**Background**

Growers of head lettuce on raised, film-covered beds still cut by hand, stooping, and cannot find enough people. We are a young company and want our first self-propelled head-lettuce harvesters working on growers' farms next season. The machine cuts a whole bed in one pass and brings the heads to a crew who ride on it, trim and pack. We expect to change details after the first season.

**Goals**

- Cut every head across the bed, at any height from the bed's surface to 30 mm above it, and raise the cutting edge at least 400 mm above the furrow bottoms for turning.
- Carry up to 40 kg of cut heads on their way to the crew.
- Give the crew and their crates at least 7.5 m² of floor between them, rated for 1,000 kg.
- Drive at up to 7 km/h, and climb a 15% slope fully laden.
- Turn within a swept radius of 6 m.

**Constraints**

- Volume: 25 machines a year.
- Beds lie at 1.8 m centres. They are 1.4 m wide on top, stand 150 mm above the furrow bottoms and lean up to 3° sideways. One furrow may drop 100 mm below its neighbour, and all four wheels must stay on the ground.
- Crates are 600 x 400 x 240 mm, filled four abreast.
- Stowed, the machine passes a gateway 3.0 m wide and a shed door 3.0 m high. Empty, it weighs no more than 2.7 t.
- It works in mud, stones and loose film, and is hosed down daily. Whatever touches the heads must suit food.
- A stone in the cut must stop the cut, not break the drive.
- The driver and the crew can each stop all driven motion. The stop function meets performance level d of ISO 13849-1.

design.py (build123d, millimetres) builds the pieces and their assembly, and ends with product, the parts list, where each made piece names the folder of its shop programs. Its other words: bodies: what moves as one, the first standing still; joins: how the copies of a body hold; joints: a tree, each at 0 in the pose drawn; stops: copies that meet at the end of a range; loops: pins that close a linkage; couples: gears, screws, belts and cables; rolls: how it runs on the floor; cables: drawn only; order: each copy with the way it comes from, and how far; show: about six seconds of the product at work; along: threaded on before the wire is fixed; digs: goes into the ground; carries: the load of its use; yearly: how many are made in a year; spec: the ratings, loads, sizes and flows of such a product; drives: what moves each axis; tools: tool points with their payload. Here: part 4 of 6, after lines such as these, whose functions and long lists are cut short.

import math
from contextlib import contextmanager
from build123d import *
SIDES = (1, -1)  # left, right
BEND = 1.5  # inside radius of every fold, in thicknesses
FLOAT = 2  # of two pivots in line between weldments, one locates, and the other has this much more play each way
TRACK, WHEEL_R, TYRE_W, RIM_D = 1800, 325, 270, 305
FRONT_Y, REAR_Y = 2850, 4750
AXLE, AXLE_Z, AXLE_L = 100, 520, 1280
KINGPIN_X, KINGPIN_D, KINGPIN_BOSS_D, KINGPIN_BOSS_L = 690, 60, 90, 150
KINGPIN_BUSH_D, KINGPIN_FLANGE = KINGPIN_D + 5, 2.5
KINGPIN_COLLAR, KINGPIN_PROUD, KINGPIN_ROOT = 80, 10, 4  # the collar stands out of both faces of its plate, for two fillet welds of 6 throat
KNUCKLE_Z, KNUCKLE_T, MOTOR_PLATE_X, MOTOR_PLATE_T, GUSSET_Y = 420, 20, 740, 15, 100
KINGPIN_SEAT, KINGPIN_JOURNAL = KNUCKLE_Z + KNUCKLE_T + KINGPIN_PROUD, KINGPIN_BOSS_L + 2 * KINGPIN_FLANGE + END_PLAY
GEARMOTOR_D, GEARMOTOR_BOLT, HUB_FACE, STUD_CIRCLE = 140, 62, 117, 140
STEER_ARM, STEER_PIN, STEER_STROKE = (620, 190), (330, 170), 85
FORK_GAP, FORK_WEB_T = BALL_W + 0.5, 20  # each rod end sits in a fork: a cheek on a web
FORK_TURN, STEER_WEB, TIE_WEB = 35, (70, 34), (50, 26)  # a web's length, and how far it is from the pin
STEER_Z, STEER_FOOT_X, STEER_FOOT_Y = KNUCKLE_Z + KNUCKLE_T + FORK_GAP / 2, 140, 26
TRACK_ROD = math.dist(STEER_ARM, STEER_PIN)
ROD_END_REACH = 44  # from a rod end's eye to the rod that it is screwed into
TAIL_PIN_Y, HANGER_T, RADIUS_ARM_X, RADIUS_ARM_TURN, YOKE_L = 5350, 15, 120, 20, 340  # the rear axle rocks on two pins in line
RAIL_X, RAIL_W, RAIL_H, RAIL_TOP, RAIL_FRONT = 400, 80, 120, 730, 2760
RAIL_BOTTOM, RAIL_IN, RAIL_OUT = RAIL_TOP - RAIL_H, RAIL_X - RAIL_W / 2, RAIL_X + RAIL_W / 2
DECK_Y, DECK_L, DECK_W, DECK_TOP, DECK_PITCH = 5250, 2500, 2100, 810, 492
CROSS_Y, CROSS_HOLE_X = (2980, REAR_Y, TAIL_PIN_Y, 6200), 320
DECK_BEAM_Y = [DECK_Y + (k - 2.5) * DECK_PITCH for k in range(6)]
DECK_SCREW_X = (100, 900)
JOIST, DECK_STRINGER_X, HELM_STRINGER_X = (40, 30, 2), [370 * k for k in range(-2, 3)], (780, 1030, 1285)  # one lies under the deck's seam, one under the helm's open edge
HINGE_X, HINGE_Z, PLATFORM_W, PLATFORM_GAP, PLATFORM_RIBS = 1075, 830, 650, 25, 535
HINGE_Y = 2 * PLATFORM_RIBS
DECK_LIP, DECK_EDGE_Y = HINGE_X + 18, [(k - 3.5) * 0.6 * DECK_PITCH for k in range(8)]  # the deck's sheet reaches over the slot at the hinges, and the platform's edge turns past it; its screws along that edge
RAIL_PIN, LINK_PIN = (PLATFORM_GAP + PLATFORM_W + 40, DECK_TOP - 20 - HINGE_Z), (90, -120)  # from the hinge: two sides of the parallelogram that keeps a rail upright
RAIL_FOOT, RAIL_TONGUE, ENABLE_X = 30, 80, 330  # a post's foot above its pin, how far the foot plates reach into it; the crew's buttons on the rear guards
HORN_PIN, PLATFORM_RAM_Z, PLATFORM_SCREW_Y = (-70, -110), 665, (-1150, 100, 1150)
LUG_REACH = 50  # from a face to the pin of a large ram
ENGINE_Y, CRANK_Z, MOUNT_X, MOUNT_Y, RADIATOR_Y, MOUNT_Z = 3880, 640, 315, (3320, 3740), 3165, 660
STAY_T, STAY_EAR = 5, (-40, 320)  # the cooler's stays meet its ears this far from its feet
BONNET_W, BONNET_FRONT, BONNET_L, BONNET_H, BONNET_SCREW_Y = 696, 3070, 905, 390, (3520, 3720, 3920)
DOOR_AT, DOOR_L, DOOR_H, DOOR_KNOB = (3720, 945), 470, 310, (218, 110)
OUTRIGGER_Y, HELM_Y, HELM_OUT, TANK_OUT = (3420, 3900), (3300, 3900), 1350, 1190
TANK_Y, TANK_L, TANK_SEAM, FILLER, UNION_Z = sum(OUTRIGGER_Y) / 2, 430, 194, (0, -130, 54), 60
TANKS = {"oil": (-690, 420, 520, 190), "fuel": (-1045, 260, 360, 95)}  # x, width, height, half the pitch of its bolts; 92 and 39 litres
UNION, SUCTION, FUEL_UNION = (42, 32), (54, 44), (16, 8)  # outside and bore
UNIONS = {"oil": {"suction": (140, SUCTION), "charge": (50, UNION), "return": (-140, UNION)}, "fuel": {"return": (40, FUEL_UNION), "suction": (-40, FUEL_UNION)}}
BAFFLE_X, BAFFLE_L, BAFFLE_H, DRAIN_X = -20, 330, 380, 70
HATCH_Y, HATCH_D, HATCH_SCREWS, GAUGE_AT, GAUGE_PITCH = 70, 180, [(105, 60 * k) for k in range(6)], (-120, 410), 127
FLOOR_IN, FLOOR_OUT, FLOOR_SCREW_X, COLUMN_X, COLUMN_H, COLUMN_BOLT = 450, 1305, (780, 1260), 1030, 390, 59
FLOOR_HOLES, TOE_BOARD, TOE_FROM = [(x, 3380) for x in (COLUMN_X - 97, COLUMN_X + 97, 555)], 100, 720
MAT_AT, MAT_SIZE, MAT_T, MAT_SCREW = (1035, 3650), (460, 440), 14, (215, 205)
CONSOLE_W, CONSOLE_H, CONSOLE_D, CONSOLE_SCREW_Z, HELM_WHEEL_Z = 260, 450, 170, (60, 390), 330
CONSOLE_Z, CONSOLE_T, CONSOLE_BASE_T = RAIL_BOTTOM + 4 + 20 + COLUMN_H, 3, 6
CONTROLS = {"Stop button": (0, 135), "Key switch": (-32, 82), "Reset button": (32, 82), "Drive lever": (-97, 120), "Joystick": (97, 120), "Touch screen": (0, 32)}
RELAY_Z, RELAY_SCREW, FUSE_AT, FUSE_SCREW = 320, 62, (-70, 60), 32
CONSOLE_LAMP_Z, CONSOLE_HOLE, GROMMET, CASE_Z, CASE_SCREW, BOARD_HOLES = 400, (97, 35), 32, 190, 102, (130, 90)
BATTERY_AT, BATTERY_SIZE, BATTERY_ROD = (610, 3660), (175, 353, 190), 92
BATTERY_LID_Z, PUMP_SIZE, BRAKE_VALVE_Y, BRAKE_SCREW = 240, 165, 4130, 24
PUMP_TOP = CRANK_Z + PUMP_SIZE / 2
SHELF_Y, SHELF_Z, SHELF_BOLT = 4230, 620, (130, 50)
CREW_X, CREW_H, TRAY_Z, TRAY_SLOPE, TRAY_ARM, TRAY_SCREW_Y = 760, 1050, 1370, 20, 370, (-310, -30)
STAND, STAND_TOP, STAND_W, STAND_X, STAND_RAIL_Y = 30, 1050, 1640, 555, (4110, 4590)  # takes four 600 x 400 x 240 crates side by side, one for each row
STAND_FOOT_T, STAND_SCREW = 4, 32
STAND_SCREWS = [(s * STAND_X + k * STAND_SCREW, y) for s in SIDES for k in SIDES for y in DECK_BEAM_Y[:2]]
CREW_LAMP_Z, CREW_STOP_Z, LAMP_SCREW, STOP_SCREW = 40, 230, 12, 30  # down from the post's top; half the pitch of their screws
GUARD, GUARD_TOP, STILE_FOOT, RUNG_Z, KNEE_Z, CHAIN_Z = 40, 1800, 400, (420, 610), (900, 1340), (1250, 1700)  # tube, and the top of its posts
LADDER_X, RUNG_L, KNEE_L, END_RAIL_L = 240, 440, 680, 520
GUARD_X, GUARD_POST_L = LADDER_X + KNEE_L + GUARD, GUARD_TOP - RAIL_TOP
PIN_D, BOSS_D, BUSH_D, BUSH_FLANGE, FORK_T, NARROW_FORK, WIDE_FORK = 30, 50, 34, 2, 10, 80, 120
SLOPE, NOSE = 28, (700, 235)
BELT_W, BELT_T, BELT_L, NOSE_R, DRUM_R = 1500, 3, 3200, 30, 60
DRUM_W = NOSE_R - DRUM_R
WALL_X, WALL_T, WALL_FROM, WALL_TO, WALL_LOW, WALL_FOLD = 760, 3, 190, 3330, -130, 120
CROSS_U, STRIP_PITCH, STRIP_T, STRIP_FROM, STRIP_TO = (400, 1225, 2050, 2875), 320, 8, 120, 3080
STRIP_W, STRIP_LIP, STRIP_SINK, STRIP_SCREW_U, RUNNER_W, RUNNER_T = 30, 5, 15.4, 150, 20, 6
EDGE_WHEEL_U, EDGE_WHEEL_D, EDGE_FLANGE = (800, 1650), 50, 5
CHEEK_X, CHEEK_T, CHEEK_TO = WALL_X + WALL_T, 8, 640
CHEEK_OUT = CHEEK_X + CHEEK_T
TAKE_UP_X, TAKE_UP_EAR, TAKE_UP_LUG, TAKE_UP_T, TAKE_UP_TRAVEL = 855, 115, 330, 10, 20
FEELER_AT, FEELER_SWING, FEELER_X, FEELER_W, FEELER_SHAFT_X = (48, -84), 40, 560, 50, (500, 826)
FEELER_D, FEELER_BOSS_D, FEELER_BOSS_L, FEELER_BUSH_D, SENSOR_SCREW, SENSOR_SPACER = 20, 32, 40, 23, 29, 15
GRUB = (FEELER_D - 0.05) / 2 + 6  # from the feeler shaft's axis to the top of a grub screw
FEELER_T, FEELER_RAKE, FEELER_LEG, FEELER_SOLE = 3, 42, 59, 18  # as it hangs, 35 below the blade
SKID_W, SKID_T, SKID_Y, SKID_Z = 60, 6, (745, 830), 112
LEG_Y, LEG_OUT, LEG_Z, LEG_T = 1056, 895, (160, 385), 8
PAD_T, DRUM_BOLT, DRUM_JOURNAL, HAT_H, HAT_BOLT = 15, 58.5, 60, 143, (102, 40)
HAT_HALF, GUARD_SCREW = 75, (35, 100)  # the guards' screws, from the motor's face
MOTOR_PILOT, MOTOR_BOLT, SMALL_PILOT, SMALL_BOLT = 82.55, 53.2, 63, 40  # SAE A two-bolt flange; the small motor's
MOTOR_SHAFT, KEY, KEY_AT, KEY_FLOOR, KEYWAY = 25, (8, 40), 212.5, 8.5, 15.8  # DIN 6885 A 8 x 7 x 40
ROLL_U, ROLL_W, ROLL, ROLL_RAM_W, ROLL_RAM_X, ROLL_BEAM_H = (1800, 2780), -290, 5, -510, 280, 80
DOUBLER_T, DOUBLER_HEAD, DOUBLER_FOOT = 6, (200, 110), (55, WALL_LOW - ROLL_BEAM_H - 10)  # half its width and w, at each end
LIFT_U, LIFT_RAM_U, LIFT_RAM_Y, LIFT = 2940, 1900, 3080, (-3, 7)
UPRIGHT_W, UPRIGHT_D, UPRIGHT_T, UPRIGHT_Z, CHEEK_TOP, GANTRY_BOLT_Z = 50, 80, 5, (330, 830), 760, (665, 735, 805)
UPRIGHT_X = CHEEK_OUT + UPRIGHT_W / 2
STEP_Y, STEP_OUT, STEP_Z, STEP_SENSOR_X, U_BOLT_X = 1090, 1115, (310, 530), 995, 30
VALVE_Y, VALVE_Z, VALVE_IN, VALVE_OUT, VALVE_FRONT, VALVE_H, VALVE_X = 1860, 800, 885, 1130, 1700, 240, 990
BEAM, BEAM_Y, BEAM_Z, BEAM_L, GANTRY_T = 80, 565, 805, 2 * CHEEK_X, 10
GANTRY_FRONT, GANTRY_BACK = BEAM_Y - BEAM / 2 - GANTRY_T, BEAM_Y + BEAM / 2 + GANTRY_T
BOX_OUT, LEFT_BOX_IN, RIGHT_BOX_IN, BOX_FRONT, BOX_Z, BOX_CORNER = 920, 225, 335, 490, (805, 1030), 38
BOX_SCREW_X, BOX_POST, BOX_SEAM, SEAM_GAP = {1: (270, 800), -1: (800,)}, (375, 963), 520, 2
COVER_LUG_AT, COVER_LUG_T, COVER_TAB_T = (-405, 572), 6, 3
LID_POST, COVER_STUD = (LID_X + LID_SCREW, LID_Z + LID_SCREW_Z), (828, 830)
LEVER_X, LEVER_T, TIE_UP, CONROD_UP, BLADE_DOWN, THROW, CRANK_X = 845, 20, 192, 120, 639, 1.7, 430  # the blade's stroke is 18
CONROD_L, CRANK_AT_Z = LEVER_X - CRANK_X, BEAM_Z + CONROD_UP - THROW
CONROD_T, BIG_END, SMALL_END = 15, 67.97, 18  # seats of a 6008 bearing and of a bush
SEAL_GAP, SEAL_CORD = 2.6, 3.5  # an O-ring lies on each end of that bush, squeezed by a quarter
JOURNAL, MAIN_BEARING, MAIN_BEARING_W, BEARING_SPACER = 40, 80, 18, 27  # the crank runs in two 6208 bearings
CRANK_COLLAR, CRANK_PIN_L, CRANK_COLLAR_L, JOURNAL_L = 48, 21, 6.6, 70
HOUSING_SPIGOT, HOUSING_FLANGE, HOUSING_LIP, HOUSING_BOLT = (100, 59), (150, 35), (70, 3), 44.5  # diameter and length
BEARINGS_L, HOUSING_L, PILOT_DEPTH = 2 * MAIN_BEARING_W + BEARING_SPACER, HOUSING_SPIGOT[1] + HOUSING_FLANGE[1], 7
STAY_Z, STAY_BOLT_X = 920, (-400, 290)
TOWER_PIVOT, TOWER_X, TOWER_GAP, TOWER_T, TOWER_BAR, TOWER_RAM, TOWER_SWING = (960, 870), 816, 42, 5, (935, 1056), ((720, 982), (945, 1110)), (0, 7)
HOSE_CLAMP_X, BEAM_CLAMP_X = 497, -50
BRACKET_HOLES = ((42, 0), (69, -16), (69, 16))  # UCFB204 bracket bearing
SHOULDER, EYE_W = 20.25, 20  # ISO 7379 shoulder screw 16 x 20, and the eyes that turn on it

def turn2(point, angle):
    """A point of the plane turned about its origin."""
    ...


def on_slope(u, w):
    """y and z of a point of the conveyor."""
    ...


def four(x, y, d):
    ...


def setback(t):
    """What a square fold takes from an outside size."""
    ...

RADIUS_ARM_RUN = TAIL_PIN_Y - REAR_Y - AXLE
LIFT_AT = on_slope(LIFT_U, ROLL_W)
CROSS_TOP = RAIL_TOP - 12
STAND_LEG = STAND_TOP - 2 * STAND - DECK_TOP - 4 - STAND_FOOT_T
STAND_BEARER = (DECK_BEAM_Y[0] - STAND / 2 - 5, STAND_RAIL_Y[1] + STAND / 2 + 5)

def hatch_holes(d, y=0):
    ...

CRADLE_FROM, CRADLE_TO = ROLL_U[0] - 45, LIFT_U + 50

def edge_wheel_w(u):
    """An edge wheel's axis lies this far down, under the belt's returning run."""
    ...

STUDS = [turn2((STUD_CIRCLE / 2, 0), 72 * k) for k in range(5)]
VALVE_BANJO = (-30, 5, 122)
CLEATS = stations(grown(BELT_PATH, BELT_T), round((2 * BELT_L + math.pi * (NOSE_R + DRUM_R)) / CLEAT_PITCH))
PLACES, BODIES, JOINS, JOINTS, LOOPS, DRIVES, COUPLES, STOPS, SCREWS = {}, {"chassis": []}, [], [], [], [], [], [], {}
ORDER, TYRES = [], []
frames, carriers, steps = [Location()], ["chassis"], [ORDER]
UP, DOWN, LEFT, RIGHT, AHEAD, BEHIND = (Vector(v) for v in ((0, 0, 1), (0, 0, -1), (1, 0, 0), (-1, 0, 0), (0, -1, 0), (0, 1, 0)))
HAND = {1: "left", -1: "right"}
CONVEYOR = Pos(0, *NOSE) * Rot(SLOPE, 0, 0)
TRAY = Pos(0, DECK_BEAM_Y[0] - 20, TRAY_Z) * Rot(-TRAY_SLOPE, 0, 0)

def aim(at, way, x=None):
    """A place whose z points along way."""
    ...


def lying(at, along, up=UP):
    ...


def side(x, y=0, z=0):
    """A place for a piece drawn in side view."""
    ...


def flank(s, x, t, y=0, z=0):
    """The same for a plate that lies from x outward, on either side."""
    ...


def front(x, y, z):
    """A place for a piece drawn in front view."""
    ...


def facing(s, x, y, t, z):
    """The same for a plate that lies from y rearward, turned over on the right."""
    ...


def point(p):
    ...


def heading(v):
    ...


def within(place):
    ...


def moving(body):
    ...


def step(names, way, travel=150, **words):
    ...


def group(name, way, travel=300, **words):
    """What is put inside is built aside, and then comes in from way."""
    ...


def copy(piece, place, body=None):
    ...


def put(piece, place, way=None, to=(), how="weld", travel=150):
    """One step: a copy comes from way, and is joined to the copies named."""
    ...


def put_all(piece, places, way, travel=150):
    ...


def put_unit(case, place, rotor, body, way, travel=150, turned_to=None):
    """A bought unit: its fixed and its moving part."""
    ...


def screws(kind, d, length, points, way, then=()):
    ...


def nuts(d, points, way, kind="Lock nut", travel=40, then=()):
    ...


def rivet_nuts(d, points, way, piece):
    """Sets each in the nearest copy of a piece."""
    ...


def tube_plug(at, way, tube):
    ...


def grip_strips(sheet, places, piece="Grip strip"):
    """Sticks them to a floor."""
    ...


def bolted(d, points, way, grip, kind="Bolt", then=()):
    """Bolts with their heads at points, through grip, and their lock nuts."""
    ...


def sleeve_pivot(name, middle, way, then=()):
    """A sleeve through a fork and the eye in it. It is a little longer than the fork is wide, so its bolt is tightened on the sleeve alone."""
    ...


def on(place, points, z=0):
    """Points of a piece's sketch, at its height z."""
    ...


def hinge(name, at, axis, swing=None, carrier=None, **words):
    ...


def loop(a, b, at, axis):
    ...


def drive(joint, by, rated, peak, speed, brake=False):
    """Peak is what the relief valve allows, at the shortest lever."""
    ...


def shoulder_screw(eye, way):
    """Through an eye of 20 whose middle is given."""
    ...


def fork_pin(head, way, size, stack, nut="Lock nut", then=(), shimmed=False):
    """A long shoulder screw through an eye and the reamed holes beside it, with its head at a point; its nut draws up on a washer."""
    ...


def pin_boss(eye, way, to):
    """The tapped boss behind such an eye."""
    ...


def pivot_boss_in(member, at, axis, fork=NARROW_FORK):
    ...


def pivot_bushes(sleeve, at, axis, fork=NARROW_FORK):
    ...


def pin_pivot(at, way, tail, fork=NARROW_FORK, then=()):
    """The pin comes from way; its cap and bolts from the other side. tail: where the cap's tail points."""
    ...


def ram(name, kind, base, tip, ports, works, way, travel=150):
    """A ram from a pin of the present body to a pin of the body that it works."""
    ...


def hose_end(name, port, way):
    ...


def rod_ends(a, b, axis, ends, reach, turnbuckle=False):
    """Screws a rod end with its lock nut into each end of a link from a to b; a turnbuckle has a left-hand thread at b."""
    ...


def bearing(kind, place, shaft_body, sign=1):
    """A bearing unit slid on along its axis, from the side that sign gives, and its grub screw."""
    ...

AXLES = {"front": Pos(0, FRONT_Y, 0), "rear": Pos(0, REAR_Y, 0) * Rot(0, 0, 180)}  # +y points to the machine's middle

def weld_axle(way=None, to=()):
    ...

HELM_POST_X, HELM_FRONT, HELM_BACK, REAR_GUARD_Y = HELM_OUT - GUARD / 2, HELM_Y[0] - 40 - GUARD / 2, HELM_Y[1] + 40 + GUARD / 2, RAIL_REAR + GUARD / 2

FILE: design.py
def fit_wheels(end, sleeves):
    """Knuckles, gearmotors, steering and wheels of one axle."""
    steering, level = f"{end} steering", KNUCKLE_Z + KNUCKLE_T
    JOINTS.append({"name": steering, "type": "slide", "on": carriers[-1], "moves": steering, "at": point((0, STEER_PIN[1], STEER_Z)), "axis": heading(LEFT), "range": [-STEER_STROKE, STEER_STROKE]})
    drive(steering, put_unit("Steering ram", Pos(0, STEER_PIN[1], STEER_Z), "Steering rod", steering, DOWN), 15000, 20000, 42, True)
    screws("Bolt", 12, 30, [(x, STEER_PIN[1] + y, STEER_Z + 55) for x, y, _ in four(STEER_FOOT_X, STEER_FOOT_Y, 0)], UP)
    for s in SIDES:
        corner, out = f"{end} {HAND[round(heading(LEFT * s)[0])]}", LEFT * s
        for z, way in ((KINGPIN_SEAT + KINGPIN_FLANGE, DOWN), (KINGPIN_SEAT + KINGPIN_FLANGE + KINGPIN_BOSS_L, UP)):
            put("Kingpin bush", aim((s * KINGPIN_X, 0, z), -way), way, sleeves[s], "press", 50)
        knuckle = hinge(f"{corner} knuckle", (s * KINGPIN_X, 0, level), UP)
        with moving(knuckle):
            with group(knuckle, DOWN):
                top = put("Knuckle top", lying((s * KINGPIN_X, 0, KNUCKLE_Z if s > 0 else level), out, UP * s))
                put("Kingpin", Pos(s * KINGPIN_X, 0, KNUCKLE_Z - KINGPIN_PROUD), UP, top)
                with within(Pos(s * STEER_ARM[0], STEER_ARM[1], level) * Rot(0, 0, s * FORK_TURN)):
                    web = put("Knuckle web", front(0, -STEER_WEB[1], 0), UP, top)
                    put("Knuckle cheek", Pos(0, 0, FORK_GAP), UP, web)
                leg = put("Knuckle plate", flank(s, MOTOR_PLATE_X, MOTOR_PLATE_T, 0, WHEEL_R), DOWN, top)
                for k in SIDES:
                    put("Knuckle gusset", facing(s, MOTOR_PLATE_X, k * GUSSET_Y - 5, 10, KNUCKLE_Z), DOWN, (top, leg))
            put("Kingpin cap", Pos(s * KINGPIN_X, 0, KINGPIN_SEAT + KINGPIN_JOURNAL), UP, travel=30)
            screws("Bolt", 16, 35, [(s * KINGPIN_X, 0, KINGPIN_SEAT + KINGPIN_JOURNAL + 10)], UP)
            seat, middle = aim((s * (MOTOR_PLATE_X + MOTOR_PLATE_T), 0, WHEEL_R), out, BEHIND), (s * TRACK / 2, 0, WHEEL_R)
            ahead = LEFT * heading(LEFT)[0]
            wheel = hinge(f"{corner} wheel", middle, ahead)
            drive(wheel, put_unit("Gearmotor", seat, "Wheel hub", wheel, out, 250), 1500, 2000, 342, True)
            screws("Bolt", 12, 30, on(seat, four(GEARMOTOR_BOLT, GEARMOTOR_BOLT, 0), -MOTOR_PLATE_T), -out, [-out * 170, DOWN * 100])
        a, b = (Vector(s * x, y, STEER_Z) for x, y in (STEER_PIN, STEER_ARM))
        link = hinge(f"{corner} track rod", a, UP, carrier=steering)
        loop(link, knuckle, b, UP)
        with moving(link), group(link, [BEHIND * 70, DOWN * 200]):
            reach = (TRACK_ROD - round(TRACK_ROD - 2 * ROD_END_REACH)) / 2
            put("Track rod", aim(a + (b - a).normalized() * reach, b - a))
            rod_ends(a, b, UP, "track rod", reach)
        stack = KNUCKLE_T + FORK_GAP + FORK_T
        for head, body in ((a + UP * stack / 2, steering), (b + UP * (FORK_GAP / 2 + FORK_T), knuckle)):
            with moving(body):
                fork_pin(head, UP, 50, stack)
        with moving(wheel):
            step([copy("Rim", aim(middle, out, BEHIND)), tyre := copy("Tyre", aim(middle, ahead, DOWN))], out, 350)
            screws("Bolt", 14, 25, on(seat, STUDS, HUB_FACE + 8), out)
            TYRES.append([wheel, tyre])


def fit_axles(rails, sleeves):
    with within(AXLES["front"]):
        fit_wheels("front", sleeves)
    pivot = (0, REAR_Y, AXLE_Z)
    corner = (RAIL_OUT - 12, RAIL_BOTTOM + 12 - AXLE_Z)  # the axle rocks until it meets a rail's round corner
    rock = round(math.degrees(math.acos((AXLE / 2 + 12) / math.hypot(*corner)) - math.atan2(*corner)), 2)
    with moving(hinge("rear axle", pivot, BEHIND, (-rock, rock), holds_by="load")), within(AXLES["rear"]), group("rear axle", DOWN):
        tube, sleeves = weld_axle()
        arms, tail = [], REAR_Y - TAIL_PIN_Y
        for s in SIDES:
            x = RADIUS_ARM_X + RADIUS_ARM_RUN / 2 * math.tan(math.radians(RADIUS_ARM_TURN))
            arms.append(put("Radius arm", lying((s * x, tail / 2, AXLE_Z), (*turn2((0, 1), -s * RADIUS_ARM_TURN), 0), UP * s), AHEAD, tube))
        yoke = put("Axle yoke", Pos(0, tail, AXLE_Z), AHEAD, arms)
        for sleeve, y in [(pivot_boss_in(member, (0, y, AXLE_Z), BEHIND, WIDE_FORK), y) for member, y in ((tube, 0), (yoke, tail))]:
            pivot_bushes(sleeve, (0, y, AXLE_Z), BEHIND, WIDE_FORK)
    STOPS.extend({"joint": "rear axle", "at": -s * rock, "between": [tube, rails[s]]} for s in SIDES)
    for y in (REAR_Y, TAIL_PIN_Y):
        pin_pivot((0, y, AXLE_Z), BEHIND, UP, WIDE_FORK)
    with moving("rear axle"), within(AXLES["rear"]):
        fit_wheels("rear", sleeves)


BONNET_FEET = [(s * RAIL_X, y) for s in SIDES for y in BONNET_SCREW_Y]


def fit_tank(liquid):
    (_, width, height, bolt), name = TANKS[liquid], "Tank" if liquid == "oil" else "Fuel tank"
    feet, top = [p[:2] for p in four(bolt, (OUTRIGGER_Y[1] - OUTRIGGER_Y[0]) / 2, 0)], height + 4
    rivet_nuts(8, [(*p, 0) for p in feet], UP, "Tank outrigger")
    with group(f"{liquid} tank", [UP * 40, RIGHT * 900]):
        first = put(f"{name} side", aim((-width / 2, 0, 4), LEFT, BEHIND))
        second = put(f"{name} side", aim((width / 2, 0, 4), RIGHT, AHEAD), LEFT, first)
        for s, wall in zip(SIDES, (second, first)):
            put("Drain plug", aim((s * DRAIN_X, 0, 4), DOWN), DOWN, wall)
        if liquid == "oil":
            put("Tank baffle", side(BAFFLE_X, TANK_L / 2 - 2.5, 6), UP, first)
        shell = put(f"{name} shell", Pos(0, 0, top - 2), UP, (first, second), travel=height + 100)
        end = put("Tank end", Pos(0, 0, top - 2), BEHIND, (first, second, shell)) if liquid == "oil" else shell
        neck = put("Filler neck", Pos(*FILLER[:2], top + 20), UP, shell)
        for x, size in UNIONS[liquid].values():
            put({UNION: "Tank union", SUCTION: "Suction union", FUEL_UNION: "Fuel union"}[size], aim((x, TANK_L / 2 - 6, UNION_Z), BEHIND), BEHIND, end)
        put("Filler cap", Pos(*FILLER[:2], top + 40), UP, neck, "press", 40)
        if liquid == "oil":
            gauge = front(GAUGE_AT[0], -TANK_L / 2, GAUGE_AT[1])
            put("Level gauge", gauge, AHEAD)
            nuts(12, on(gauge, [(0, s * GAUGE_PITCH / 2) for s in SIDES], -2), BEHIND, "Thin nut", then=[Vector(-GAUGE_AT[0] / 2, TANK_L / 2, 0), UP * 400])
            rivet_nuts(6, on(Pos(0, HATCH_Y, top), hatch_holes(0)), UP, "Tank shell")
            put("Lid gasket", Pos(0, HATCH_Y, top), UP, travel=30)
            put("Tank lid", Pos(0, HATCH_Y, top + 2), UP, travel=30)
            screws("Button screw", 6, 16, on(Pos(0, HATCH_Y, top + 6), hatch_holes(0)), UP)
    screws("Bolt", 8, 20, [(*p, 2) for p in feet], UP)


def fit_power():
    rivet_nuts(8, [(*p, RAIL_TOP) for p in BONNET_FEET], UP, "Rail")
    rivet_nuts(10, [(s * CROSS_HOLE_X, CROSS_Y[0], CROSS_TOP) for s in SIDES], UP, "Cross member")
    feet = [(s * MOUNT_X, y) for s in SIDES for y in (*MOUNT_Y, RADIATOR_Y)]
    put_all("Rubber mount", [Pos(*p, MOUNT_Z) for p in feet], UP, 60)
    nuts(12, [(*p, MOUNT_Z - 10) for p in feet], DOWN)
    put("Engine", Pos(0, ENGINE_Y, CRANK_Z), UP, travel=1200)
    put_unit("Cooler", Pos(0, RADIATOR_Y, MOUNT_Z + 40), "Chaff screen", "chassis", UP, 600)
    nuts(12, [(*p, MOUNT_Z + 52) for p in feet], UP, travel=25)
    put_all("Cooler stay", [Pos(s * CROSS_HOLE_X, CROSS_Y[0], CROSS_TOP) for s in SIDES], AHEAD + UP)
    screws("Bolt", 10, 25, [(s * CROSS_HOLE_X, CROSS_Y[0], CROSS_TOP + STAY_T) for s in SIDES], UP)
    screws("Bolt", 10, 16, [(s * CROSS_HOLE_X, RADIATOR_Y + STAY_EAR[0] - STAY_T, MOUNT_Z + 40 + STAY_EAR[1]) for s in SIDES], AHEAD)
    from_below = [BEHIND * 45, DOWN * 400]
    with group("travel pump", from_below):
        put("Travel pump", aim((0, ENGINE_Y, CRANK_Z), BEHIND, LEFT))
        put("Brake valve", Pos(0, BRAKE_VALVE_Y, PUMP_TOP), UP)
        screws("Cap screw", 8, 55, [(s * BRAKE_SCREW, BRAKE_VALVE_Y, PUMP_TOP + 40) for s in SIDES], UP)
    screws("Bolt", 12, 35, [(s * 73, ENGINE_Y + 15, CRANK_Z) for s in SIDES], BEHIND)
    put("Gear pump", aim((0, ENGINE_Y + 380, CRANK_Z), BEHIND, LEFT), from_below)
    screws("Bolt", 10, 30, [(s * MOTOR_BOLT, ENGINE_Y + 395, CRANK_Z) for s in SIDES], BEHIND)
    put("Chassis valves", side(RAIL_OUT + 10, SHELF_Y, SHELF_Z), LEFT)
    put_all("Filter", [aim((-RAIL_OUT - 10, SHELF_Y + k * SHELF_BOLT[0], SHELF_Z - 1.5 * SHELF_BOLT[1]), RIGHT, BEHIND * k) for k in SIDES], RIGHT)
    for s in SIDES:
        screws("Bolt", 10, 25, [(s * (RAIL_OUT + 22), SHELF_Y + k * SHELF_BOLT[0], SHELF_Z - n * SHELF_BOLT[1]) for k in SIDES for n in (1, 2)], LEFT * s)
    for liquid, (x, *_) in TANKS.items():
        with within(Pos(x, TANK_Y, RAIL_BOTTOM)):
            fit_tank(liquid)


def fit_bonnet():
    """It comes off over the deck, and the head stays in place."""
    knobs = lambda x: [(BONNET_W / 2 + x, DOOR_AT[0] + s * DOOR_KNOB[0], DOOR_AT[1] + DOOR_KNOB[1]) for s in SIDES]
    with group("bonnet", [UP * 92, BEHIND * 1500, UP * 1000]):
        bonnet = put("Bonnet", Pos(0, BONNET_FRONT, RAIL_TOP + BONNET_H - 2))
        put("Bonnet back", front(0, BONNET_FRONT + BONNET_L + 2, RAIL_TOP + BONNET_H), BEHIND, bonnet)
        rivet_nuts(6, knobs(0), LEFT, "Bonnet")
    screws("Button screw", 8, 20, [(*p, RAIL_TOP + 2) for p in BONNET_FEET], UP, [UP * 90, BEHIND * 1500, UP * 1000])
    put("Service door", side(BONNET_W / 2, *DOOR_AT), [LEFT * 50, UP * 60, BEHIND * 1200, UP * 1000])
    put_all("Star knob", [aim(p, LEFT) for p in knobs(2)], LEFT, 30)


CONSOLE = aim((COLUMN_X, HELM_Y[0] - CONSOLE_D / 2, CONSOLE_Z), BEHIND, RIGHT)
PANEL = aim((COLUMN_X, HELM_Y[0] + CONSOLE_D / 2 + 4.5, CONSOLE_Z), BEHIND, RIGHT)  # its inner face
CONTROLLER = CONSOLE * Pos(0, CASE_Z, 3)


def fit_helm():
    floor = RAIL_BOTTOM + 4
    rivet_nuts(8, [(x, y, RAIL_BOTTOM) for x in FLOOR_SCREW_X for y in HELM_Y], UP, "Helm outrigger")
    rivet_nuts(10, [(COLUMN_X + s * COLUMN_BOLT, HELM_Y[0], RAIL_BOTTOM) for s in SIDES], UP, "Helm outrigger")
    sheet = put("Helm floor", Pos(FLOOR_IN, HELM_Y[0], RAIL_BOTTOM), [UP * 150, AHEAD * 900])
    screws("Button screw", 8, 20, [(x, y, floor) for x in FLOOR_SCREW_X for y in HELM_Y], UP)
    grip_strips(sheet, [lying((FLOOR_OUT - 20, sum(HELM_Y) / 2, floor), BEHIND)], "Helm grip")  # between the mat and the edge
    put_all("Floor grommet", [Pos(*p, RAIL_BOTTOM) for p in FLOOR_HOLES], DOWN, 30)
    put("Presence mat", Pos(*MAT_AT, floor), UP)
    bolted(6, on(Pos(*MAT_AT, floor + 4), four(*MAT_SCREW, 0)), UP, 8, "Button screw")
    put("Battery", Pos(*BATTERY_AT, floor), UP, travel=250)
    put("Battery strap", Pos(*BATTERY_AT, floor + BATTERY_SIZE[2]), UP)
    rods = lambda z: [(BATTERY_AT[0] + s * BATTERY_ROD, BATTERY_AT[1], floor + z) for s in SIDES]
    screws("Threaded rod", 8, 275, rods(BATTERY_LID_Z + 17), UP)
    nuts(8, rods(-4), DOWN)
    nuts(8, rods(BATTERY_SIZE[2] + 3), UP, travel=70)
    nuts(8, rods(BATTERY_LID_Z - 4), UP, "Thin nut")
    put("Battery lid", Pos(*BATTERY_AT, floor + BATTERY_LID_Z), UP, travel=100)
    nuts(8, rods(BATTERY_LID_Z + 2), UP)
    with within(Pos(COLUMN_X, HELM_Y[0], floor)):
        with group("helm column", UP):
            column = put("Helm column", lying((0, 0, 10 + COLUMN_H / 2), UP, BEHIND))
            put("Column plate", Pos(0, 0, 0), DOWN, column)
            put("Column plate", Pos(0, 0, 10 + COLUMN_H), UP, column)
        screws("Bolt", 10, 35, [(s * COLUMN_BOLT, 0, 10) for s in SIDES], UP)
    with group("console", UP):
        walls = put("Console", CONSOLE)
        put("Console base", Pos(COLUMN_X, HELM_Y[0], CONSOLE_Z), DOWN, walls)
        put("Console top", Pos(COLUMN_X, HELM_Y[0], CONSOLE_Z + CONSOLE_H - CONSOLE_T), UP, walls)
    bolted(10, [(COLUMN_X + s * COLUMN_BOLT, HELM_Y[0], CONSOLE_Z - 10) for s in SIDES], DOWN, 10 + CONSOLE_BASE_T, then=[BEHIND * 250])
    put_all("Base grommet", [Pos(COLUMN_X + x, HELM_Y[0] + y, CONSOLE_Z) for x, y, _ in four(*CONSOLE_HOLE, 0)], DOWN, 30)
    top = lambda x, y, z=0: (COLUMN_X + x, HELM_Y[0] - CONSOLE_D / 2 + y, CONSOLE_Z + CONSOLE_H + z)
    for piece, at in CONTROLS.items():
        put(piece, Pos(top(*at)), UP, travel=60)
    nuts(22, [top(*at, -3) for at in CONTROLS.values()], DOWN, "Panel nut", 45, [BEHIND * 250])
    with within(CONSOLE):
        put("Grommet", Pos(-90, CONSOLE_LAMP_Z - 20, 0), DOWN, travel=30)
        put("Lamp", aim((0, CONSOLE_LAMP_Z, 0), DOWN, BEHIND), DOWN)
        screws("Cap screw", 6, 12, [(s * LAMP_SCREW, CONSOLE_LAMP_Z, 3) for s in SIDES], UP)
        put("Safety relay", Pos(0, RELAY_Z, 3), UP, travel=250)
        bolted(6, [(s * RELAY_SCREW, RELAY_Z, 0) for s in SIDES], DOWN, 7, "Button screw", [UP * 250])
    flanks = lambda s, out: [(COLUMN_X + s * (CONSOLE_W / 2 + out), HELM_Y[0] + CONSOLE_D / 2 - 15, CONSOLE_Z + z) for z in CONSOLE_SCREW_Z]
    for s in SIDES:
        rivet_nuts(6, flanks(s, 0), LEFT * s, "Console")
    with within(CONTROLLER):
        with group("controller", UP, 250):
            put("Controller case", Location())
            put("Controller board", Pos(0, 0, 12), UP)
            screws("Cap screw", 3, 8, [(x, y, 13.6) for x, y, _ in four(BOARD_HOLES[0] / 2, BOARD_HOLES[1] / 2, 0)], UP)
            put("Controller lid", Pos(0, 0, 44), UP)
            screws("Cap screw", 4, 12, [(x, y, 48) for x, y, _ in four(82, 57, 0)], UP)
        bolted(6, [(s * CASE_SCREW, 0, -3) for s in SIDES], DOWN, 7, "Button screw")
    with within(PANEL), group("console panel", UP):
        put("Console panel", Pos(0, 0, 3) * Rot(0, 180, 0))
        hub = Pos(0, HELM_WHEEL_Z, 0)
        wheel = hinge("steering wheel", hub.position, UP, holds_by="hand")  # it meters oil to the front ram, which is listed as a drive of its own
        put_unit("Steering unit", hub, "Steering shaft", wheel, DOWN)
        screws("Bolt", 10, 16, on(hub, four(29, 29, 0), 3), UP)
        put("Isolator", Pos(0, 60, 3), UP, travel=60)
        nuts(22, [(0, 60, 0)], DOWN, "Panel nut", 45)
        put("Fuse holder", aim((*FUSE_AT, 0), DOWN, RIGHT), DOWN)
        bolted(6, [(FUSE_AT[0], FUSE_AT[1] + s * FUSE_SCREW, 3) for s in SIDES], UP, 7, "Button screw")
        with moving(wheel):
            put("Steering wheel", hub * Pos(0, 0, 50), UP)
            nuts(12, on(hub, [(0, 0)], 75), UP)
    for s in SIDES:
        screws("Button screw", 6, 16, flanks(s, 3), LEFT * s)


def fit_deck():
    deck = [(s * x, y) for s in SIDES for x in DECK_SCREW_X for y in DECK_BEAM_Y[::5] + DECK_BEAM_Y[2:3]]
    rivet_nuts(6, [(*p, DECK_TOP) for p in deck + STAND_SCREWS], UP, "Deck beam")
    edge = [(s * (DECK_W / 2 - 20), DECK_Y + y) for s in SIDES for y in DECK_EDGE_Y]
    rivet_nuts(6, [(*p, DECK_TOP) for p in edge], UP, "Deck edge")
    sheets = {s: put("Deck plate", lying((s * DECK_W / 4, DECK_Y, DECK_TOP + 2 - 2 * s), LEFT * s, UP * s), UP, travel=CREW_H + 50) for s in SIDES}
    screws("Button screw", 6, 16, [(*p, DECK_TOP + 4) for p in deck + edge], UP)
    for s, sheet in sheets.items():  # five rows between two beams, clear of all screws
        grip_strips(sheet, [Pos(s * 545, DECK_BEAM_Y[0] + (k + 0.5) * DECK_PITCH / 5, DECK_TOP + 4) for k in range(25)])
    face, top = DECK_BEAM_Y[0] + 20, DECK_TOP + CREW_H
    with within(TRAY):
        under = lambda z: [(s * CREW_X, y, -JOIST[1] - z) for s in SIDES for y in TRAY_SCREW_Y]
        with group("tray", [UP * 20, AHEAD * 300, UP * 600]):
            pan = put("Trimming tray", Location())
            for y in TRAY_SCREW_Y:
                put("Tray bar", Pos(0, y, -JOIST[1] / 2), DOWN, pan)
            rivet_nuts(6, under(0), DOWN, "Tray bar")
            put("Tray pad", Pos(0, 0, 2), UP, pan, "glue")
        screws("Cap screw", 6, 16, under(3), DOWN, [DOWN * 60])
    buttons = lambda y, apart=(0,): [(s * ENABLE_X + x, REAR_GUARD_Y + GUARD / 2 + y, GUARD_TOP + GUARD / 2) for s in SIDES for x in apart]
    put_all("Enable station", [aim(p, BEHIND, LEFT) for p in buttons(0)], BEHIND)
    screws("Cap screw", 6, 12, buttons(-3, (-STOP_SCREW, STOP_SCREW)), AHEAD, [AHEAD * 60])
    put_all("Stop station", [aim((s * CREW_X, face, top - CREW_STOP_Z), BEHIND, UP) for s in SIDES], BEHIND)
    put_all("Lamp", [aim((s * CREW_X, face, top - CREW_LAMP_Z), BEHIND, LEFT) for s in SIDES], BEHIND)
    for z, half in ((CREW_LAMP_Z, LAMP_SCREW), (CREW_STOP_Z, STOP_SCREW)):
        screws("Cap screw", 6, 12, [(s * CREW_X, face - 3, top - z + k * half) for s in SIDES for k in SIDES], AHEAD, [AHEAD * 60])


def fit_crate_stand():
    """Holds a row of crates under the tray's lip. It is screwed down, so that it comes off before the bonnet does."""
    sole, legs = DECK_TOP + 4 + STAND_FOOT_T, [(s * STAND_X, y) for s in SIDES for y in DECK_BEAM_Y[:2]]
    with group("crate stand", [UP * 20, BEHIND * 300, UP * 1200]):
        rail_at = lambda y: Pos(0, y, STAND_TOP - STAND / 2)
        first = put("Crate rail", rail_at(STAND_RAIL_Y[0]))
        bearers = {s * STAND_X: put("Stand bearer", lying((s * STAND_X, sum(STAND_BEARER) / 2, STAND_TOP - 1.5 * STAND), BEHIND), DOWN, first) for s in SIDES}
        put("Crate rail", rail_at(STAND_RAIL_Y[1]), UP, bearers.values())
        for x, y in legs:
            leg = put("Stand leg", lying((x, y, sole + STAND_LEG / 2), UP, BEHIND), DOWN, bearers[x])
            put("Stand foot", Pos(x, y, sole - STAND_FOOT_T), DOWN, leg)
    screws("Bolt", 6, 20, [(*p, sole) for p in STAND_SCREWS], UP)


def weld_platform_rail():
    """Upright, about the line of its pins on the platform."""
    top = RAIL_FOOT + GUARD_POST_L + GUARD / 2
    knee = top - GUARD - RUNG_L
    rail = put("Platform rail", lying((0, 0, top), BEHIND))
    posts = {k: put("Guard post", lying((0, k * HINGE_Y, RAIL_FOOT + GUARD_POST_L / 2), UP, BEHIND), DOWN, rail) for k in SIDES}
    baluster = put("Rung", lying((0, 0, (knee + top) / 2), UP, BEHIND), DOWN, rail)
    put("Platform knee rail", lying((0, 0, knee), BEHIND, LEFT), LEFT, (*posts.values(), baluster))
    ends = [((0, k * (HINGE_Y + GUARD / 2), top), BEHIND * k, rail) for k in SIDES]
    for k in SIDES:
        for y in (k * HINGE_Y - 6, k * HINGE_Y + 16):
            put("Rail foot", front(0, y, 0), DOWN, posts[k])
        for z, root in ((knee, posts[k]), (top, rail)):
            bar = put("End rail", lying((-(GUARD + END_RAIL_L) / 2, k * HINGE_Y, z), LEFT, BEHIND), RIGHT, root)
            ends.append(((-GUARD / 2 - END_RAIL_L, k * HINGE_Y, z), RIGHT, bar))
    for end in ends:
        tube_plug(*end)


def fit_platform_rail(platform):
    """Two links keep the rail upright while its platform folds, so that it rises outside the deck and never leans over it."""
    pin, offset = Vector(-RAIL_PIN[1], 0, RAIL_PIN[0]), Vector(LINK_PIN[0], 0, LINK_PIN[1])
    rail = hinge(f"{platform} rail", pin, BEHIND, carrier=platform)
    with moving(rail), group(rail, UP), within(Pos(pin)):
        weld_platform_rail()
    for k in SIDES:
        end, way = BEHIND * k * HINGE_Y, BEHIND * k
        with moving(rail):
            sleeve_pivot("Hinge sleeve", pin + end, way)
        link = hinge(f"{platform} {'rear' if heading(way)[1] > 0 else 'front'} link", offset + end, BEHIND)
        loop(link, rail, pin + offset + end, BEHIND)
        with moving(link):
            put("Rail link", aim(offset + end + BEHIND * 5, AHEAD, pin), LEFT)
        sleeve_pivot("Hinge sleeve", offset + end, way)
        with moving(rail):
            sleeve_pivot("Hinge sleeve", pin + offset + end, way)


def fit_platforms():
    for s in SIDES:
        with within(Pos(s * HINGE_X, DECK_Y, HINGE_Z) * Rot(0, 0, 90 - 90 * s)):
            platform, level = hinge(f"{HAND[s]} platform", (0, 0, 0), BEHIND, (0, 90)), DECK_TOP - 20 - HINGE_Z
            with moving(platform), group(platform, LEFT, 1100), within(Rot(0, -90, 0)):  # drawn level, and folded up
                inner = put("Platform stringer", lying((PLATFORM_GAP + 20, 0, level), BEHIND))
                ribs = [put("Platform rib", Pos(PLATFORM_GAP + PLATFORM_W / 2, k * PLATFORM_RIBS, level), LEFT, inner) for k in range(-2, 3)]
                outer = put("Platform stringer", lying((PLATFORM_GAP + PLATFORM_W - 20, 0, level), BEHIND), LEFT, ribs)
                for k in range(4):
                    put("Platform joist", lying((PLATFORM_GAP + PLATFORM_W / 2, (k - 1.5) * PLATFORM_RIBS, level + 20 - JOIST[1] / 2), BEHIND), UP, ribs[k:k + 2])
                for k in SIDES:
                    put("Platform hinge", front(0, k * HINGE_Y + 5, 0), RIGHT, inner)
                    put("Rail lug", front(RAIL_PIN[0], k * HINGE_Y + 5, RAIL_PIN[1]), LEFT, outer)
                    put("Platform horn", front(0, k * 18 + 5, 0), DOWN, inner)
                stringers = {inner: PLATFORM_GAP + 20, outer: PLATFORM_GAP + PLATFORM_W - 20}
                for end in [((x, k * DECK_L / 2, level), BEHIND * k, stringer) for stringer, x in stringers.items() for k in SIDES]:
                    tube_plug(*end)
                floor = [(x, y) for x in stringers.values() for y in PLATFORM_SCREW_Y]
                rivet_nuts(6, [(*p, level + 20) for p in floor], UP, "Platform stringer")
                sheet = put("Platform plate", Pos(PLATFORM_GAP, 0, level + 20), [UP * 60, RIGHT * 800])
                screws("Button screw", 6, 16, [(*p, level + 24) for p in floor], UP)
                grip_strips(sheet, [lying((PLATFORM_GAP + 45 + 112 * k, end * 525, level + 24), BEHIND) for k in range(6) for end in SIDES])
            for k in SIDES:
                sleeve_pivot("Hinge sleeve", (0, k * HINGE_Y, 0), BEHIND * k)
            fit_platform_rail(platform)
            base, tip = Vector(RAIL_OUT + LUG_REACH - HINGE_X, 0, PLATFORM_RAM_Z - HINGE_Z), Vector(-HORN_PIN[1], 0, HORN_PIN[0])
            drive(platform, ram(f"{platform} ram", "Platform ram", base, tip, DOWN, platform, DOWN), 1300, 1800, 13, True)
            sleeve_pivot("Ram sleeve", base, BEHIND)
            with moving(platform):
                sleeve_pivot("Ram sleeve", tip, BEHIND)


# -- cradle and head
ROLL_EYES = [Vector(x, ROLL_U[0] - NARROW_FORK / 2 - FORK_T - SHOULDER / 2, ROLL_RAM_W) for x in (ROLL_RAM_X, 0)]


def fit_cradle():
    lug_w = ROLL_W - 40 - LUG_REACH
    with within(CONVEYOR):
        hinge("lift", (0, LIFT_U, ROLL_W), RIGHT, LIFT)
    tips = {s: Vector(s * RAIL_X, *on_slope(LIFT_RAM_U, lug_w)) for s in SIDES}
    for s in SIDES:
        base = Vector(s * RAIL_X, LIFT_RAM_Y, RAIL_TOP + LUG_REACH)
        pair = ram(f"{HAND[s]} lift ram", "Lift ram", base, tips[s], UP, "lift", UP)
        sleeve_pivot("Ram sleeve", base, LEFT * s)
    with within(CONVEYOR):
        with moving("lift"), group("cradle", UP):
            arm_at = lambda s: lying((s * RAIL_X, (CRADLE_FROM + CRADLE_TO) / 2, ROLL_W), BEHIND)
            arms = {1: put("Cradle arm", arm_at(1))}
            bars = [put("Cradle bar", Pos(0, u, ROLL_W), RIGHT, arms[1]) for u in ROLL_U]
            arms[-1] = put("Cradle arm", arm_at(-1), RIGHT, bars)
            pin_boss(ROLL_EYES[0], AHEAD, put("Roll ram lug", front(ROLL_RAM_X, ROLL_U[0] - 30, ROLL_RAM_W), AHEAD, bars[0]))
            for s in SIDES:
                for x in (s * RAIL_X - 23, s * RAIL_X + 13):
                    put("Ram lug", aim((x, LIFT_RAM_U, lug_w), LEFT, AHEAD), DOWN, arms[s])
            seats = [(arms[s], (s * RAIL_X, LIFT_U, ROLL_W), LEFT) for s in SIDES]
            seats += [(bar, (0, u, ROLL_W), BEHIND, NARROW_FORK - 2 * play) for bar, u, play in zip(bars, ROLL_U, (0, FLOAT))]  # the front pivot locates the head
            for sleeve, seat in [(pivot_boss_in(member, *seat), seat) for member, *seat in seats]:
                pivot_bushes(sleeve, *seat)
    for s in SIDES:
        pin_pivot((s * RAIL_X, *LIFT_AT), LEFT * s, DOWN)
        with moving("lift"):
            sleeve_pivot("Ram sleeve", tips[s], LEFT * s)
    drive("lift", pair, 18000, 25000, 2.4, True)  # both rams


STRIP_X, RUNNER_FOOT = [k * STRIP_PITCH for k in range(-2, 3)], NOSE_R - STRIP_T - RUNNER_T
EDGE_WHEEL_X = BELT_W / 2 + 1 + EDGE_FLANGE - EYE_W / 2

def weld_conveyor():
    with within(CONVEYOR):
        walls = {1: put("Left wall", side(WALL_X))}
        bars = [put("Conveyor bar", Pos(0, u, RUNNER_FOOT - 20), RIGHT, walls[1]) for u in CROSS_U]
        walls[-1] = put("Right wall", side(-WALL_X), RIGHT, bars)
        for x in STRIP_X:
            put("Strip runner", Pos(x, 0, RUNNER_FOOT), UP, bars)
        for u in ROLL_U:
            beam = put("Roll beam", Pos(0, u, WALL_LOW - ROLL_BEAM_H / 2), DOWN, walls.values())
            put("Roll horn" if u == ROLL_U[0] else "Roll fork", front(0, u - NARROW_FORK / 2, ROLL_W), AHEAD, beam)
            put("Front roll fork" if u == ROLL_U[0] else "Roll fork", front(0, u + NARROW_FORK / 2 + FORK_T, ROLL_W), BEHIND, beam)
            for s in SIDES:
                put("Wall doubler", flank(s, CHEEK_X, DOUBLER_T, u), LEFT * s, (walls[s], beam))
        for s in SIDES:
            put("Bearing pad", flank(s, CHEEK_X, PAD_T, BELT_L, DRUM_W), LEFT * s, walls[s])
            for u in EDGE_WHEEL_U:
                pin_boss((s * EDGE_WHEEL_X, u, edge_wheel_w(u)), RIGHT * s, walls[s])
    cheeks = {}
    for s in SIDES:
        cheeks[s] = put("Nose cheek", flank(s, CHEEK_X, CHEEK_T, *NOSE), [LEFT * s * 30, Vector(0, *turn2((-900, 0), SLOPE))], walls[s])
        put("Upright", lying((s * UPRIGHT_X, GANTRY_BACK + UPRIGHT_D / 2, sum(UPRIGHT_Z) / 2), UP, BEHIND), LEFT * s, cheeks[s])
        with within(CONVEYOR):
            put("Wall nose", flank(s, WALL_X, WALL_T), RIGHT * s, (cheeks[s], walls[s]))
            put("Take-up lug", facing(s, CHEEK_OUT, TAKE_UP_LUG, 8, 0), LEFT * s, cheeks[s])
            put("Feeler boss", aim((s * CHEEK_OUT, *FEELER_AT), RIGHT * s), LEFT * s, cheeks[s])
        leg = put("Skid leg", facing(s, CHEEK_OUT, LEG_Y, LEG_T, 0), LEFT * s, cheeks[s])
        put("Skid", Pos(s * (CHEEK_X + SKID_W / 2), SKID_Y[0], SKID_Z), DOWN, (cheeks[s], leg))
    middle = (CHEEK_OUT + STEP_OUT - 20) / 2
    rungs = [put("Step bar", lying((middle, STEP_Y, z), LEFT, up), LEFT, cheeks[1]) for z, up in ((STEP_Z[0] + 20, BEHIND), (STEP_Z[1] - 20, AHEAD))]
    put("Step post", lying((STEP_OUT - 20, STEP_Y, sum(STEP_Z) / 2), UP, BEHIND), LEFT, rungs)
    put("Valve shelf", front(CHEEK_X, VALVE_Y, VALVE_Z), LEFT, walls[1])


def fit_feeler(s):
    """A shaft in bushes: the feeler inboard, a stop and the sensor outboard."""
    out, (inner, outer) = LEFT * s, FEELER_SHAFT_X
    at = lambda x, way=out: aim((s * x, *FEELER_AT), way, BEHIND)
    sleeve = f"Feeler boss-{1 if s > 0 else 2}"
    for x, way in ((CHEEK_OUT, out), (CHEEK_OUT - FEELER_BOSS_L, -out)):
        put("Feeler bush", at(x, -way), way, sleeve, "press", 30)
    feeler = hinge(f"{HAND[s]} feeler", at(CHEEK_OUT).position, LEFT, (0, FEELER_SWING), holds_by="load")
    with moving(feeler):
        with group(f"{feeler} shaft", out, 350):
            shaft = put("Feeler shaft", at((inner + outer) / 2))
            stop = put("Feeler stop", flank(s, CHEEK_OUT + 1.8, 5, *FEELER_AT), out, shaft)
        collar = at(CHEEK_OUT - FEELER_BOSS_L - 1.8, -out)
        put("Set collar", collar, -out, travel=260)
        screws("Set screw", 6, 6, on(collar, [(0, GRUB)], 7), Plane(collar).y_dir)
        with within(Pos(s * FEELER_X, *FEELER_AT) * Rot(-SLOPE, 0, 0)), group(feeler, -out, 100):
            hub = put("Feeler hub", aim(RIGHT * FEELER_W / 2, LEFT, UP))
            leg = turn2((FEELER_BOSS_D / 2 + FEELER_LEG, 0), -FEELER_RAKE)
            bend = turn2((0, (BEND + 0.5) * FEELER_T), -FEELER_RAKE)
            put("Feeler", Pos(0, leg[0] + bend[0], leg[1] + bend[1] - setback(FEELER_T)), BEHIND + DOWN, hub)
        with within(Pos(s * FEELER_X, *FEELER_AT) * Rot(-SLOPE, 0, 0)):
            screws("Set screw", 6, 6, [UP * GRUB], UP)
    posts = put_all("Sensor spacer", [at(CHEEK_OUT) * Pos(k * SENSOR_SCREW, 0, 0) for k in SIDES], out, 30)
    STOPS.extend({"joint": feeler, "at": end, "between": [stop, posts[0]]} for end in (0, FEELER_SWING))
    seat = at(CHEEK_OUT + SENSOR_SPACER)
    put_unit("Height sensor", seat, "Height sensor shaft", feeler, out, 60)
    screws("Cap screw", 6, 30, on(seat, [(k * SENSOR_SCREW, 0) for k in SIDES], 6), out)
    with moving(feeler):
        screws("Set screw", 6, 6, on(seat, [(0, GRUB)], 33), Plane(seat).y_dir)


def fit_belt():
    put_all("Slide strip", [Pos(x, 0, NOSE_R) for x in STRIP_X], UP, 200)
    screws("Countersunk screw", 6, 16, [(x, STRIP_SCREW_U, NOSE_R - 1) for x in STRIP_X], UP)
    wheels = []
    for s in SIDES:
        for k, u in enumerate(EDGE_WHEEL_U):
            eye = Vector(s * EDGE_WHEEL_X, u, edge_wheel_w(u))
            with moving(hinge(f"{HAND[s]} edge wheel {k + 1}", eye, RIGHT)):
                wheels.append(put("Edge wheel", aim(eye - LEFT * s * EYE_W / 2, LEFT * s), RIGHT * s, travel=60))
            shoulder_screw(eye, RIGHT * s)
    axis = lambda x, s, up=UP: aim((x, BELT_L, DRUM_W), LEFT * s, up)
    with moving(hinge("belt", (0, BELT_L, DRUM_W), RIGHT)), group("drum", BEHIND):
        tube = put("Drum tube", axis(0, 1))
        for s in SIDES:
            with group(f"{HAND[s]} drum stub", LEFT * s, 200):
                stub = put("Idle stub" if s > 0 else "Drive stub", axis(s * (WALL_X - 130), s))
                discs = [put("Drum disc", axis(s * x, s), LEFT * s * k, stub) for x, k in ((640, -1), (BELT_W / 2 - 8, 1))]
            JOINS.append([discs[1], tube, "weld"])
        lagging = put("Drum lagging", axis(0, 1), LEFT, tube, "glue", 1700)
    seat = CHEEK_X + PAD_T
    for s in SIDES:
        bearing("Drum bearing", axis(s * seat, s), "belt")
        screws("Bolt", 14, 30, on(axis(s * seat, s), [(k * DRUM_BOLT, 0) for k in SIDES], 13), LEFT * s)
    with moving("belt"):
        put("Key", axis(130 - WALL_X - KEY_AT, -1) * Pos(KEY_FLOOR, 0, 0), UP, travel=30)
        put("Coupling", axis(-WALL_X - DRUM_JOURNAL, -1), RIGHT)
    hat = axis(-seat - HAT_H + 5, -1, BEHIND)
    guards = {s: hat * aim((s * HAT_HALF, 0, 5), LEFT * s, BEHIND * s) for s in SIDES}
    with group("belt drive", RIGHT):
        put("Motor bracket", hat)
        for s, guard in guards.items():
            rivet_nuts(6, on(guard, [(0, -z) for z in GUARD_SCREW]), BEHIND * s, "Motor bracket")
        drive("belt", put_unit("Belt motor", axis(-seat - HAT_H, 1), "Belt motor shaft", "belt", RIGHT), 100, 130, 900)
        bolted(12, on(axis(-seat - HAT_H, 1), [(k * MOTOR_BOLT, 0) for k in SIDES], -14), RIGHT, 19)
    screws("Bolt", 10, 16, on(hat, four(*HAT_BOLT, 0), 10 - HAT_H), RIGHT)
    for s, guard in guards.items():
        put("Coupling guard", guard, BEHIND * s, travel=220)
        screws("Button screw", 6, 16, on(guard, [(0, -z) for z in GUARD_SCREW], 2), BEHIND * s)
    with moving(hinge("nose roller", (0, 0, 0), RIGHT)), group("nose roller", AHEAD):
        roller = put("Nose roller tube", side(0))
        for s in SIDES:
            put("Nose stub", aim((s * (BELT_W / 2 - 25), 0, 0), LEFT * s), LEFT * s, roller)
    for s in SIDES:
        out = LEFT * s
        slide = aim((s * CHEEK_OUT, 0, 0), out, BEHIND)
        put("Take-up slide", slide, out)
        bearing("Bracket bearing", slide * Pos(0, 0, TAKE_UP_T), "nose roller")
        bolted(8, on(slide, BRACKET_HOLES, -CHEEK_T), -out, CHEEK_T + TAKE_UP_T + 13)
        at = lambda u: [(s * TAKE_UP_X, u, 0)]
        nuts(12, at(TAKE_UP_LUG), AHEAD, "Nut")  # jacks the roller forward, to 2 kN in each run of the belt
        screws("Threaded rod", 12, 290, at(TAKE_UP_LUG + 57), BEHIND)
        nuts(12, at(TAKE_UP_EAR - TAKE_UP_T), AHEAD, "Thin nut", 20)
        nuts(12, at(TAKE_UP_LUG + 8), BEHIND, travel=70)
        fit_feeler(s)
    belt, cleats = copy("Belt", side(-BELT_W / 2)), [copy("Cleat", side(0) * at) for at in CLEATS]
    step([belt, *cleats], None, in_place="wound")  # drawn round the rollers and closed at its lace
    JOINS.extend([cleat, belt, "weld"] for cleat in cleats)
    COUPLES.append({"follows": "nose roller", "drive": "belt", "between": [roller, lagging], "belt": belt})


def fit_valves_and_sensor():
    seat = front(VALVE_X, VALVE_Y - 6, VALVE_Z)
    put("Head valves", seat, AHEAD)
    screws("Bolt", 8, 20, on(seat, four(70, 60, 0), -6), BEHIND)
    hose_end("head valves", (seat * Pos(VALVE_BANJO)).position, DOWN)
    put("Valve cover", front(VALVE_IN, VALVE_FRONT + 2, VALVE_Z - VALVE_H / 2), LEFT, travel=300)
    screws("Button screw", 6, 10, [(VALVE_OUT, VALVE_Y - 55, VALVE_Z + s * 60) for s in SIDES], LEFT)
    with within(Pos(STEP_SENSOR_X, STEP_Y, STEP_Z[0] + 40)):
        with group("furrow sensor", BEHIND):
            put("Sensor plate", Location())
            put("Furrow sensor", Pos(0, 0, 6), UP)
            screws("Bolt", 6, 16, [(0, y, 0) for y in (60, 130)], DOWN)
        put_all("U-bolt", [Pos(s * U_BOLT_X, 0, 0) for s in SIDES], DOWN, 80)
        nuts(6, [(x, y, 6) for x, y, _ in four(U_BOLT_X, 23, 0)], UP, travel=20)


def fit_gantry():
    back = GANTRY_BACK - GANTRY_T
    with group("gantry", AHEAD):
        beam, plates, fronts = put("Gantry beam", Pos(0, BEAM_Y, BEAM_Z)), {}, {}
        for s, inner in zip(SIDES, (LEFT_BOX_IN, RIGHT_BOX_IN)):
            web = put("Gantry web", flank(s, CHEEK_X, GANTRY_T, BEAM_Y, BEAM_Z), LEFT * s, beam)
            plates[s] = put(f"{HAND[s].title()} back plate", facing(s, LEVER_X, back, GANTRY_T, BEAM_Z), BEHIND, (beam, web))
            fronts[s] = put("Gantry front plate", facing(s, LEVER_X, GANTRY_FRONT, GANTRY_T, BEAM_Z), AHEAD, (beam, web))
            put("Box end", flank(s, inner + 4, 4, BEAM_Y, BEAM_Z + BEAM / 2), AHEAD, (beam, plates[s]))
            put("Boom", lying((s * TOWER_X, (GANTRY_BACK + TOWER_PIVOT[0] + 25) / 2, TOWER_PIVOT[1]), BEHIND), BEHIND, plates[s])
            for x in (TOWER_X - 18.5, TOWER_X + 10.5):
                put("Tower ram lug", flank(s, x, 8, *TOWER_RAM[0]), BEHIND, plates[s])
        for s, (x, z) in ((-1, BOX_POST), (1, LID_POST)):
            put("Cover post", front(s * x, back, z), AHEAD, plates[s])
        put("Cover lug", Pos(*COVER_LUG_AT, BOX_Z[1] - 2 - COVER_LUG_T), AHEAD, plates[-1])
        put("Cover stud", front(COVER_STUD[0], GANTRY_FRONT, COVER_STUD[1]), AHEAD, fronts[1])
        hose_clamps("Gantry beam", (BEAM_Y, BEAM_Z), BEAM, [BEAM_CLAMP_X])
    for s in SIDES:
        at = lambda y: [(s * UPRIGHT_X, y, z) for z in GANTRY_BOLT_Z]
        screws("Cap screw", 12, 30, at(GANTRY_BACK + UPRIGHT_T), BEHIND, [BEHIND * UPRIGHT_D, LEFT * s * 200])
        nuts(12, at(back), AHEAD, travel=25, then=[LEFT * s * 200])
    put("Gantry stay", lying((sum(STAY_BOLT_X) / 2, GANTRY_BACK + 20, STAY_Z), LEFT, BEHIND), BEHIND)
    screws("Cap screw", 10, 16, [(x, GANTRY_BACK + 3, STAY_Z) for x in STAY_BOLT_X], BEHIND, [BEHIND * 60])


def sealed_bush(middle, eye):
    """A dry-running bush that stands out of both faces of its eye; the O-rings on its ends keep soil and wash water out."""
    put("Small end bush", front(*middle), AHEAD, eye, "press", 30)
    for way in (AHEAD, BEHIND):
        put("Pivot seal", front(*(middle + way * (CONROD_T + SEAL_GAP) / 2)), way, travel=20)


def fit_crank(small_end, lever):
    """The crank's housing is built up on the bench and goes in from behind, the connecting rod from in front."""
    nose = GANTRY_BACK - HOUSING_SPIGOT[1]
    first, pad = nose + HOUSING_LIP[1], nose + HOUSING_L
    axis = lambda y, x=LEFT, up=0: aim((CRANK_X, y, CRANK_AT_Z + up), BEHIND, x)
    hinge("knife", axis(first + BEARINGS_L / 2).position, BEHIND)
    with group("crank housing", BEHIND, 150):
        housing, rings = put("Crank housing", axis(nose)), []
        for y in (first, first + MAIN_BEARING_W + BEARING_SPACER):
            if rings:
                with moving("knife"):
                    put("Bearing spacer", axis(y - BEARING_SPACER), BEHIND)
            outer, inner = put_unit("Main bearing outer", axis(y + MAIN_BEARING_W / 2), "Main bearing inner", "knife", BEHIND)
            JOINS.append([outer, housing, "press"])
            rings.append(inner)
        put("Bore circlip", axis(first + BEARINGS_L), BEHIND, housing, "snap", 60)
        with moving("knife"):
            crank = put("Eccentric", axis(first - CRANK_COLLAR_L - CRANK_PIN_L, UP), AHEAD, rings, "press", 100)
            put("Shaft circlip", axis(first + BEARINGS_L), BEHIND, crank, "snap", 60)
    screws("Cap screw", 10, 45, on(axis(pad), four(HOUSING_BOLT, HOUSING_BOLT, 0)), BEHIND)
    seat = front(CRANK_X, pad, CRANK_AT_Z)
    drive("knife", put_unit("Knife motor", seat, "Knife motor shaft", "knife", BEHIND, 100, seat * Rot(0, 0, 90)), 10, 14, 4320)
    screws("Bolt", 12, 30, on(seat, [(k * MOTOR_BOLT, 0) for k in SIDES], -14), BEHIND)
    centre = axis(first - CRANK_COLLAR_L - CONROD_T / 2, up=THROW).position
    hinge("connecting rod", centre, BEHIND, carrier="knife")
    loop("connecting rod", lever, small_end, BEHIND)
    with moving("connecting rod"), group("connecting rod", AHEAD):
        rod = put("Connecting rod", front(*(centre + BEHIND * CONROD_T / 2)))
        sealed_bush(centre + LEFT * CONROD_L, rod)
        outer, inner = put_unit("Crank bearing outer", front(*centre), "Crank bearing inner", "knife", AHEAD, 30)
    JOINS.extend([[outer, rod, "press"], [inner, crank, "press"]])
    with moving("knife"):
        put("Shaft circlip", front(*(centre + AHEAD * CONROD_T / 2)), AHEAD, crank, "snap", 30)
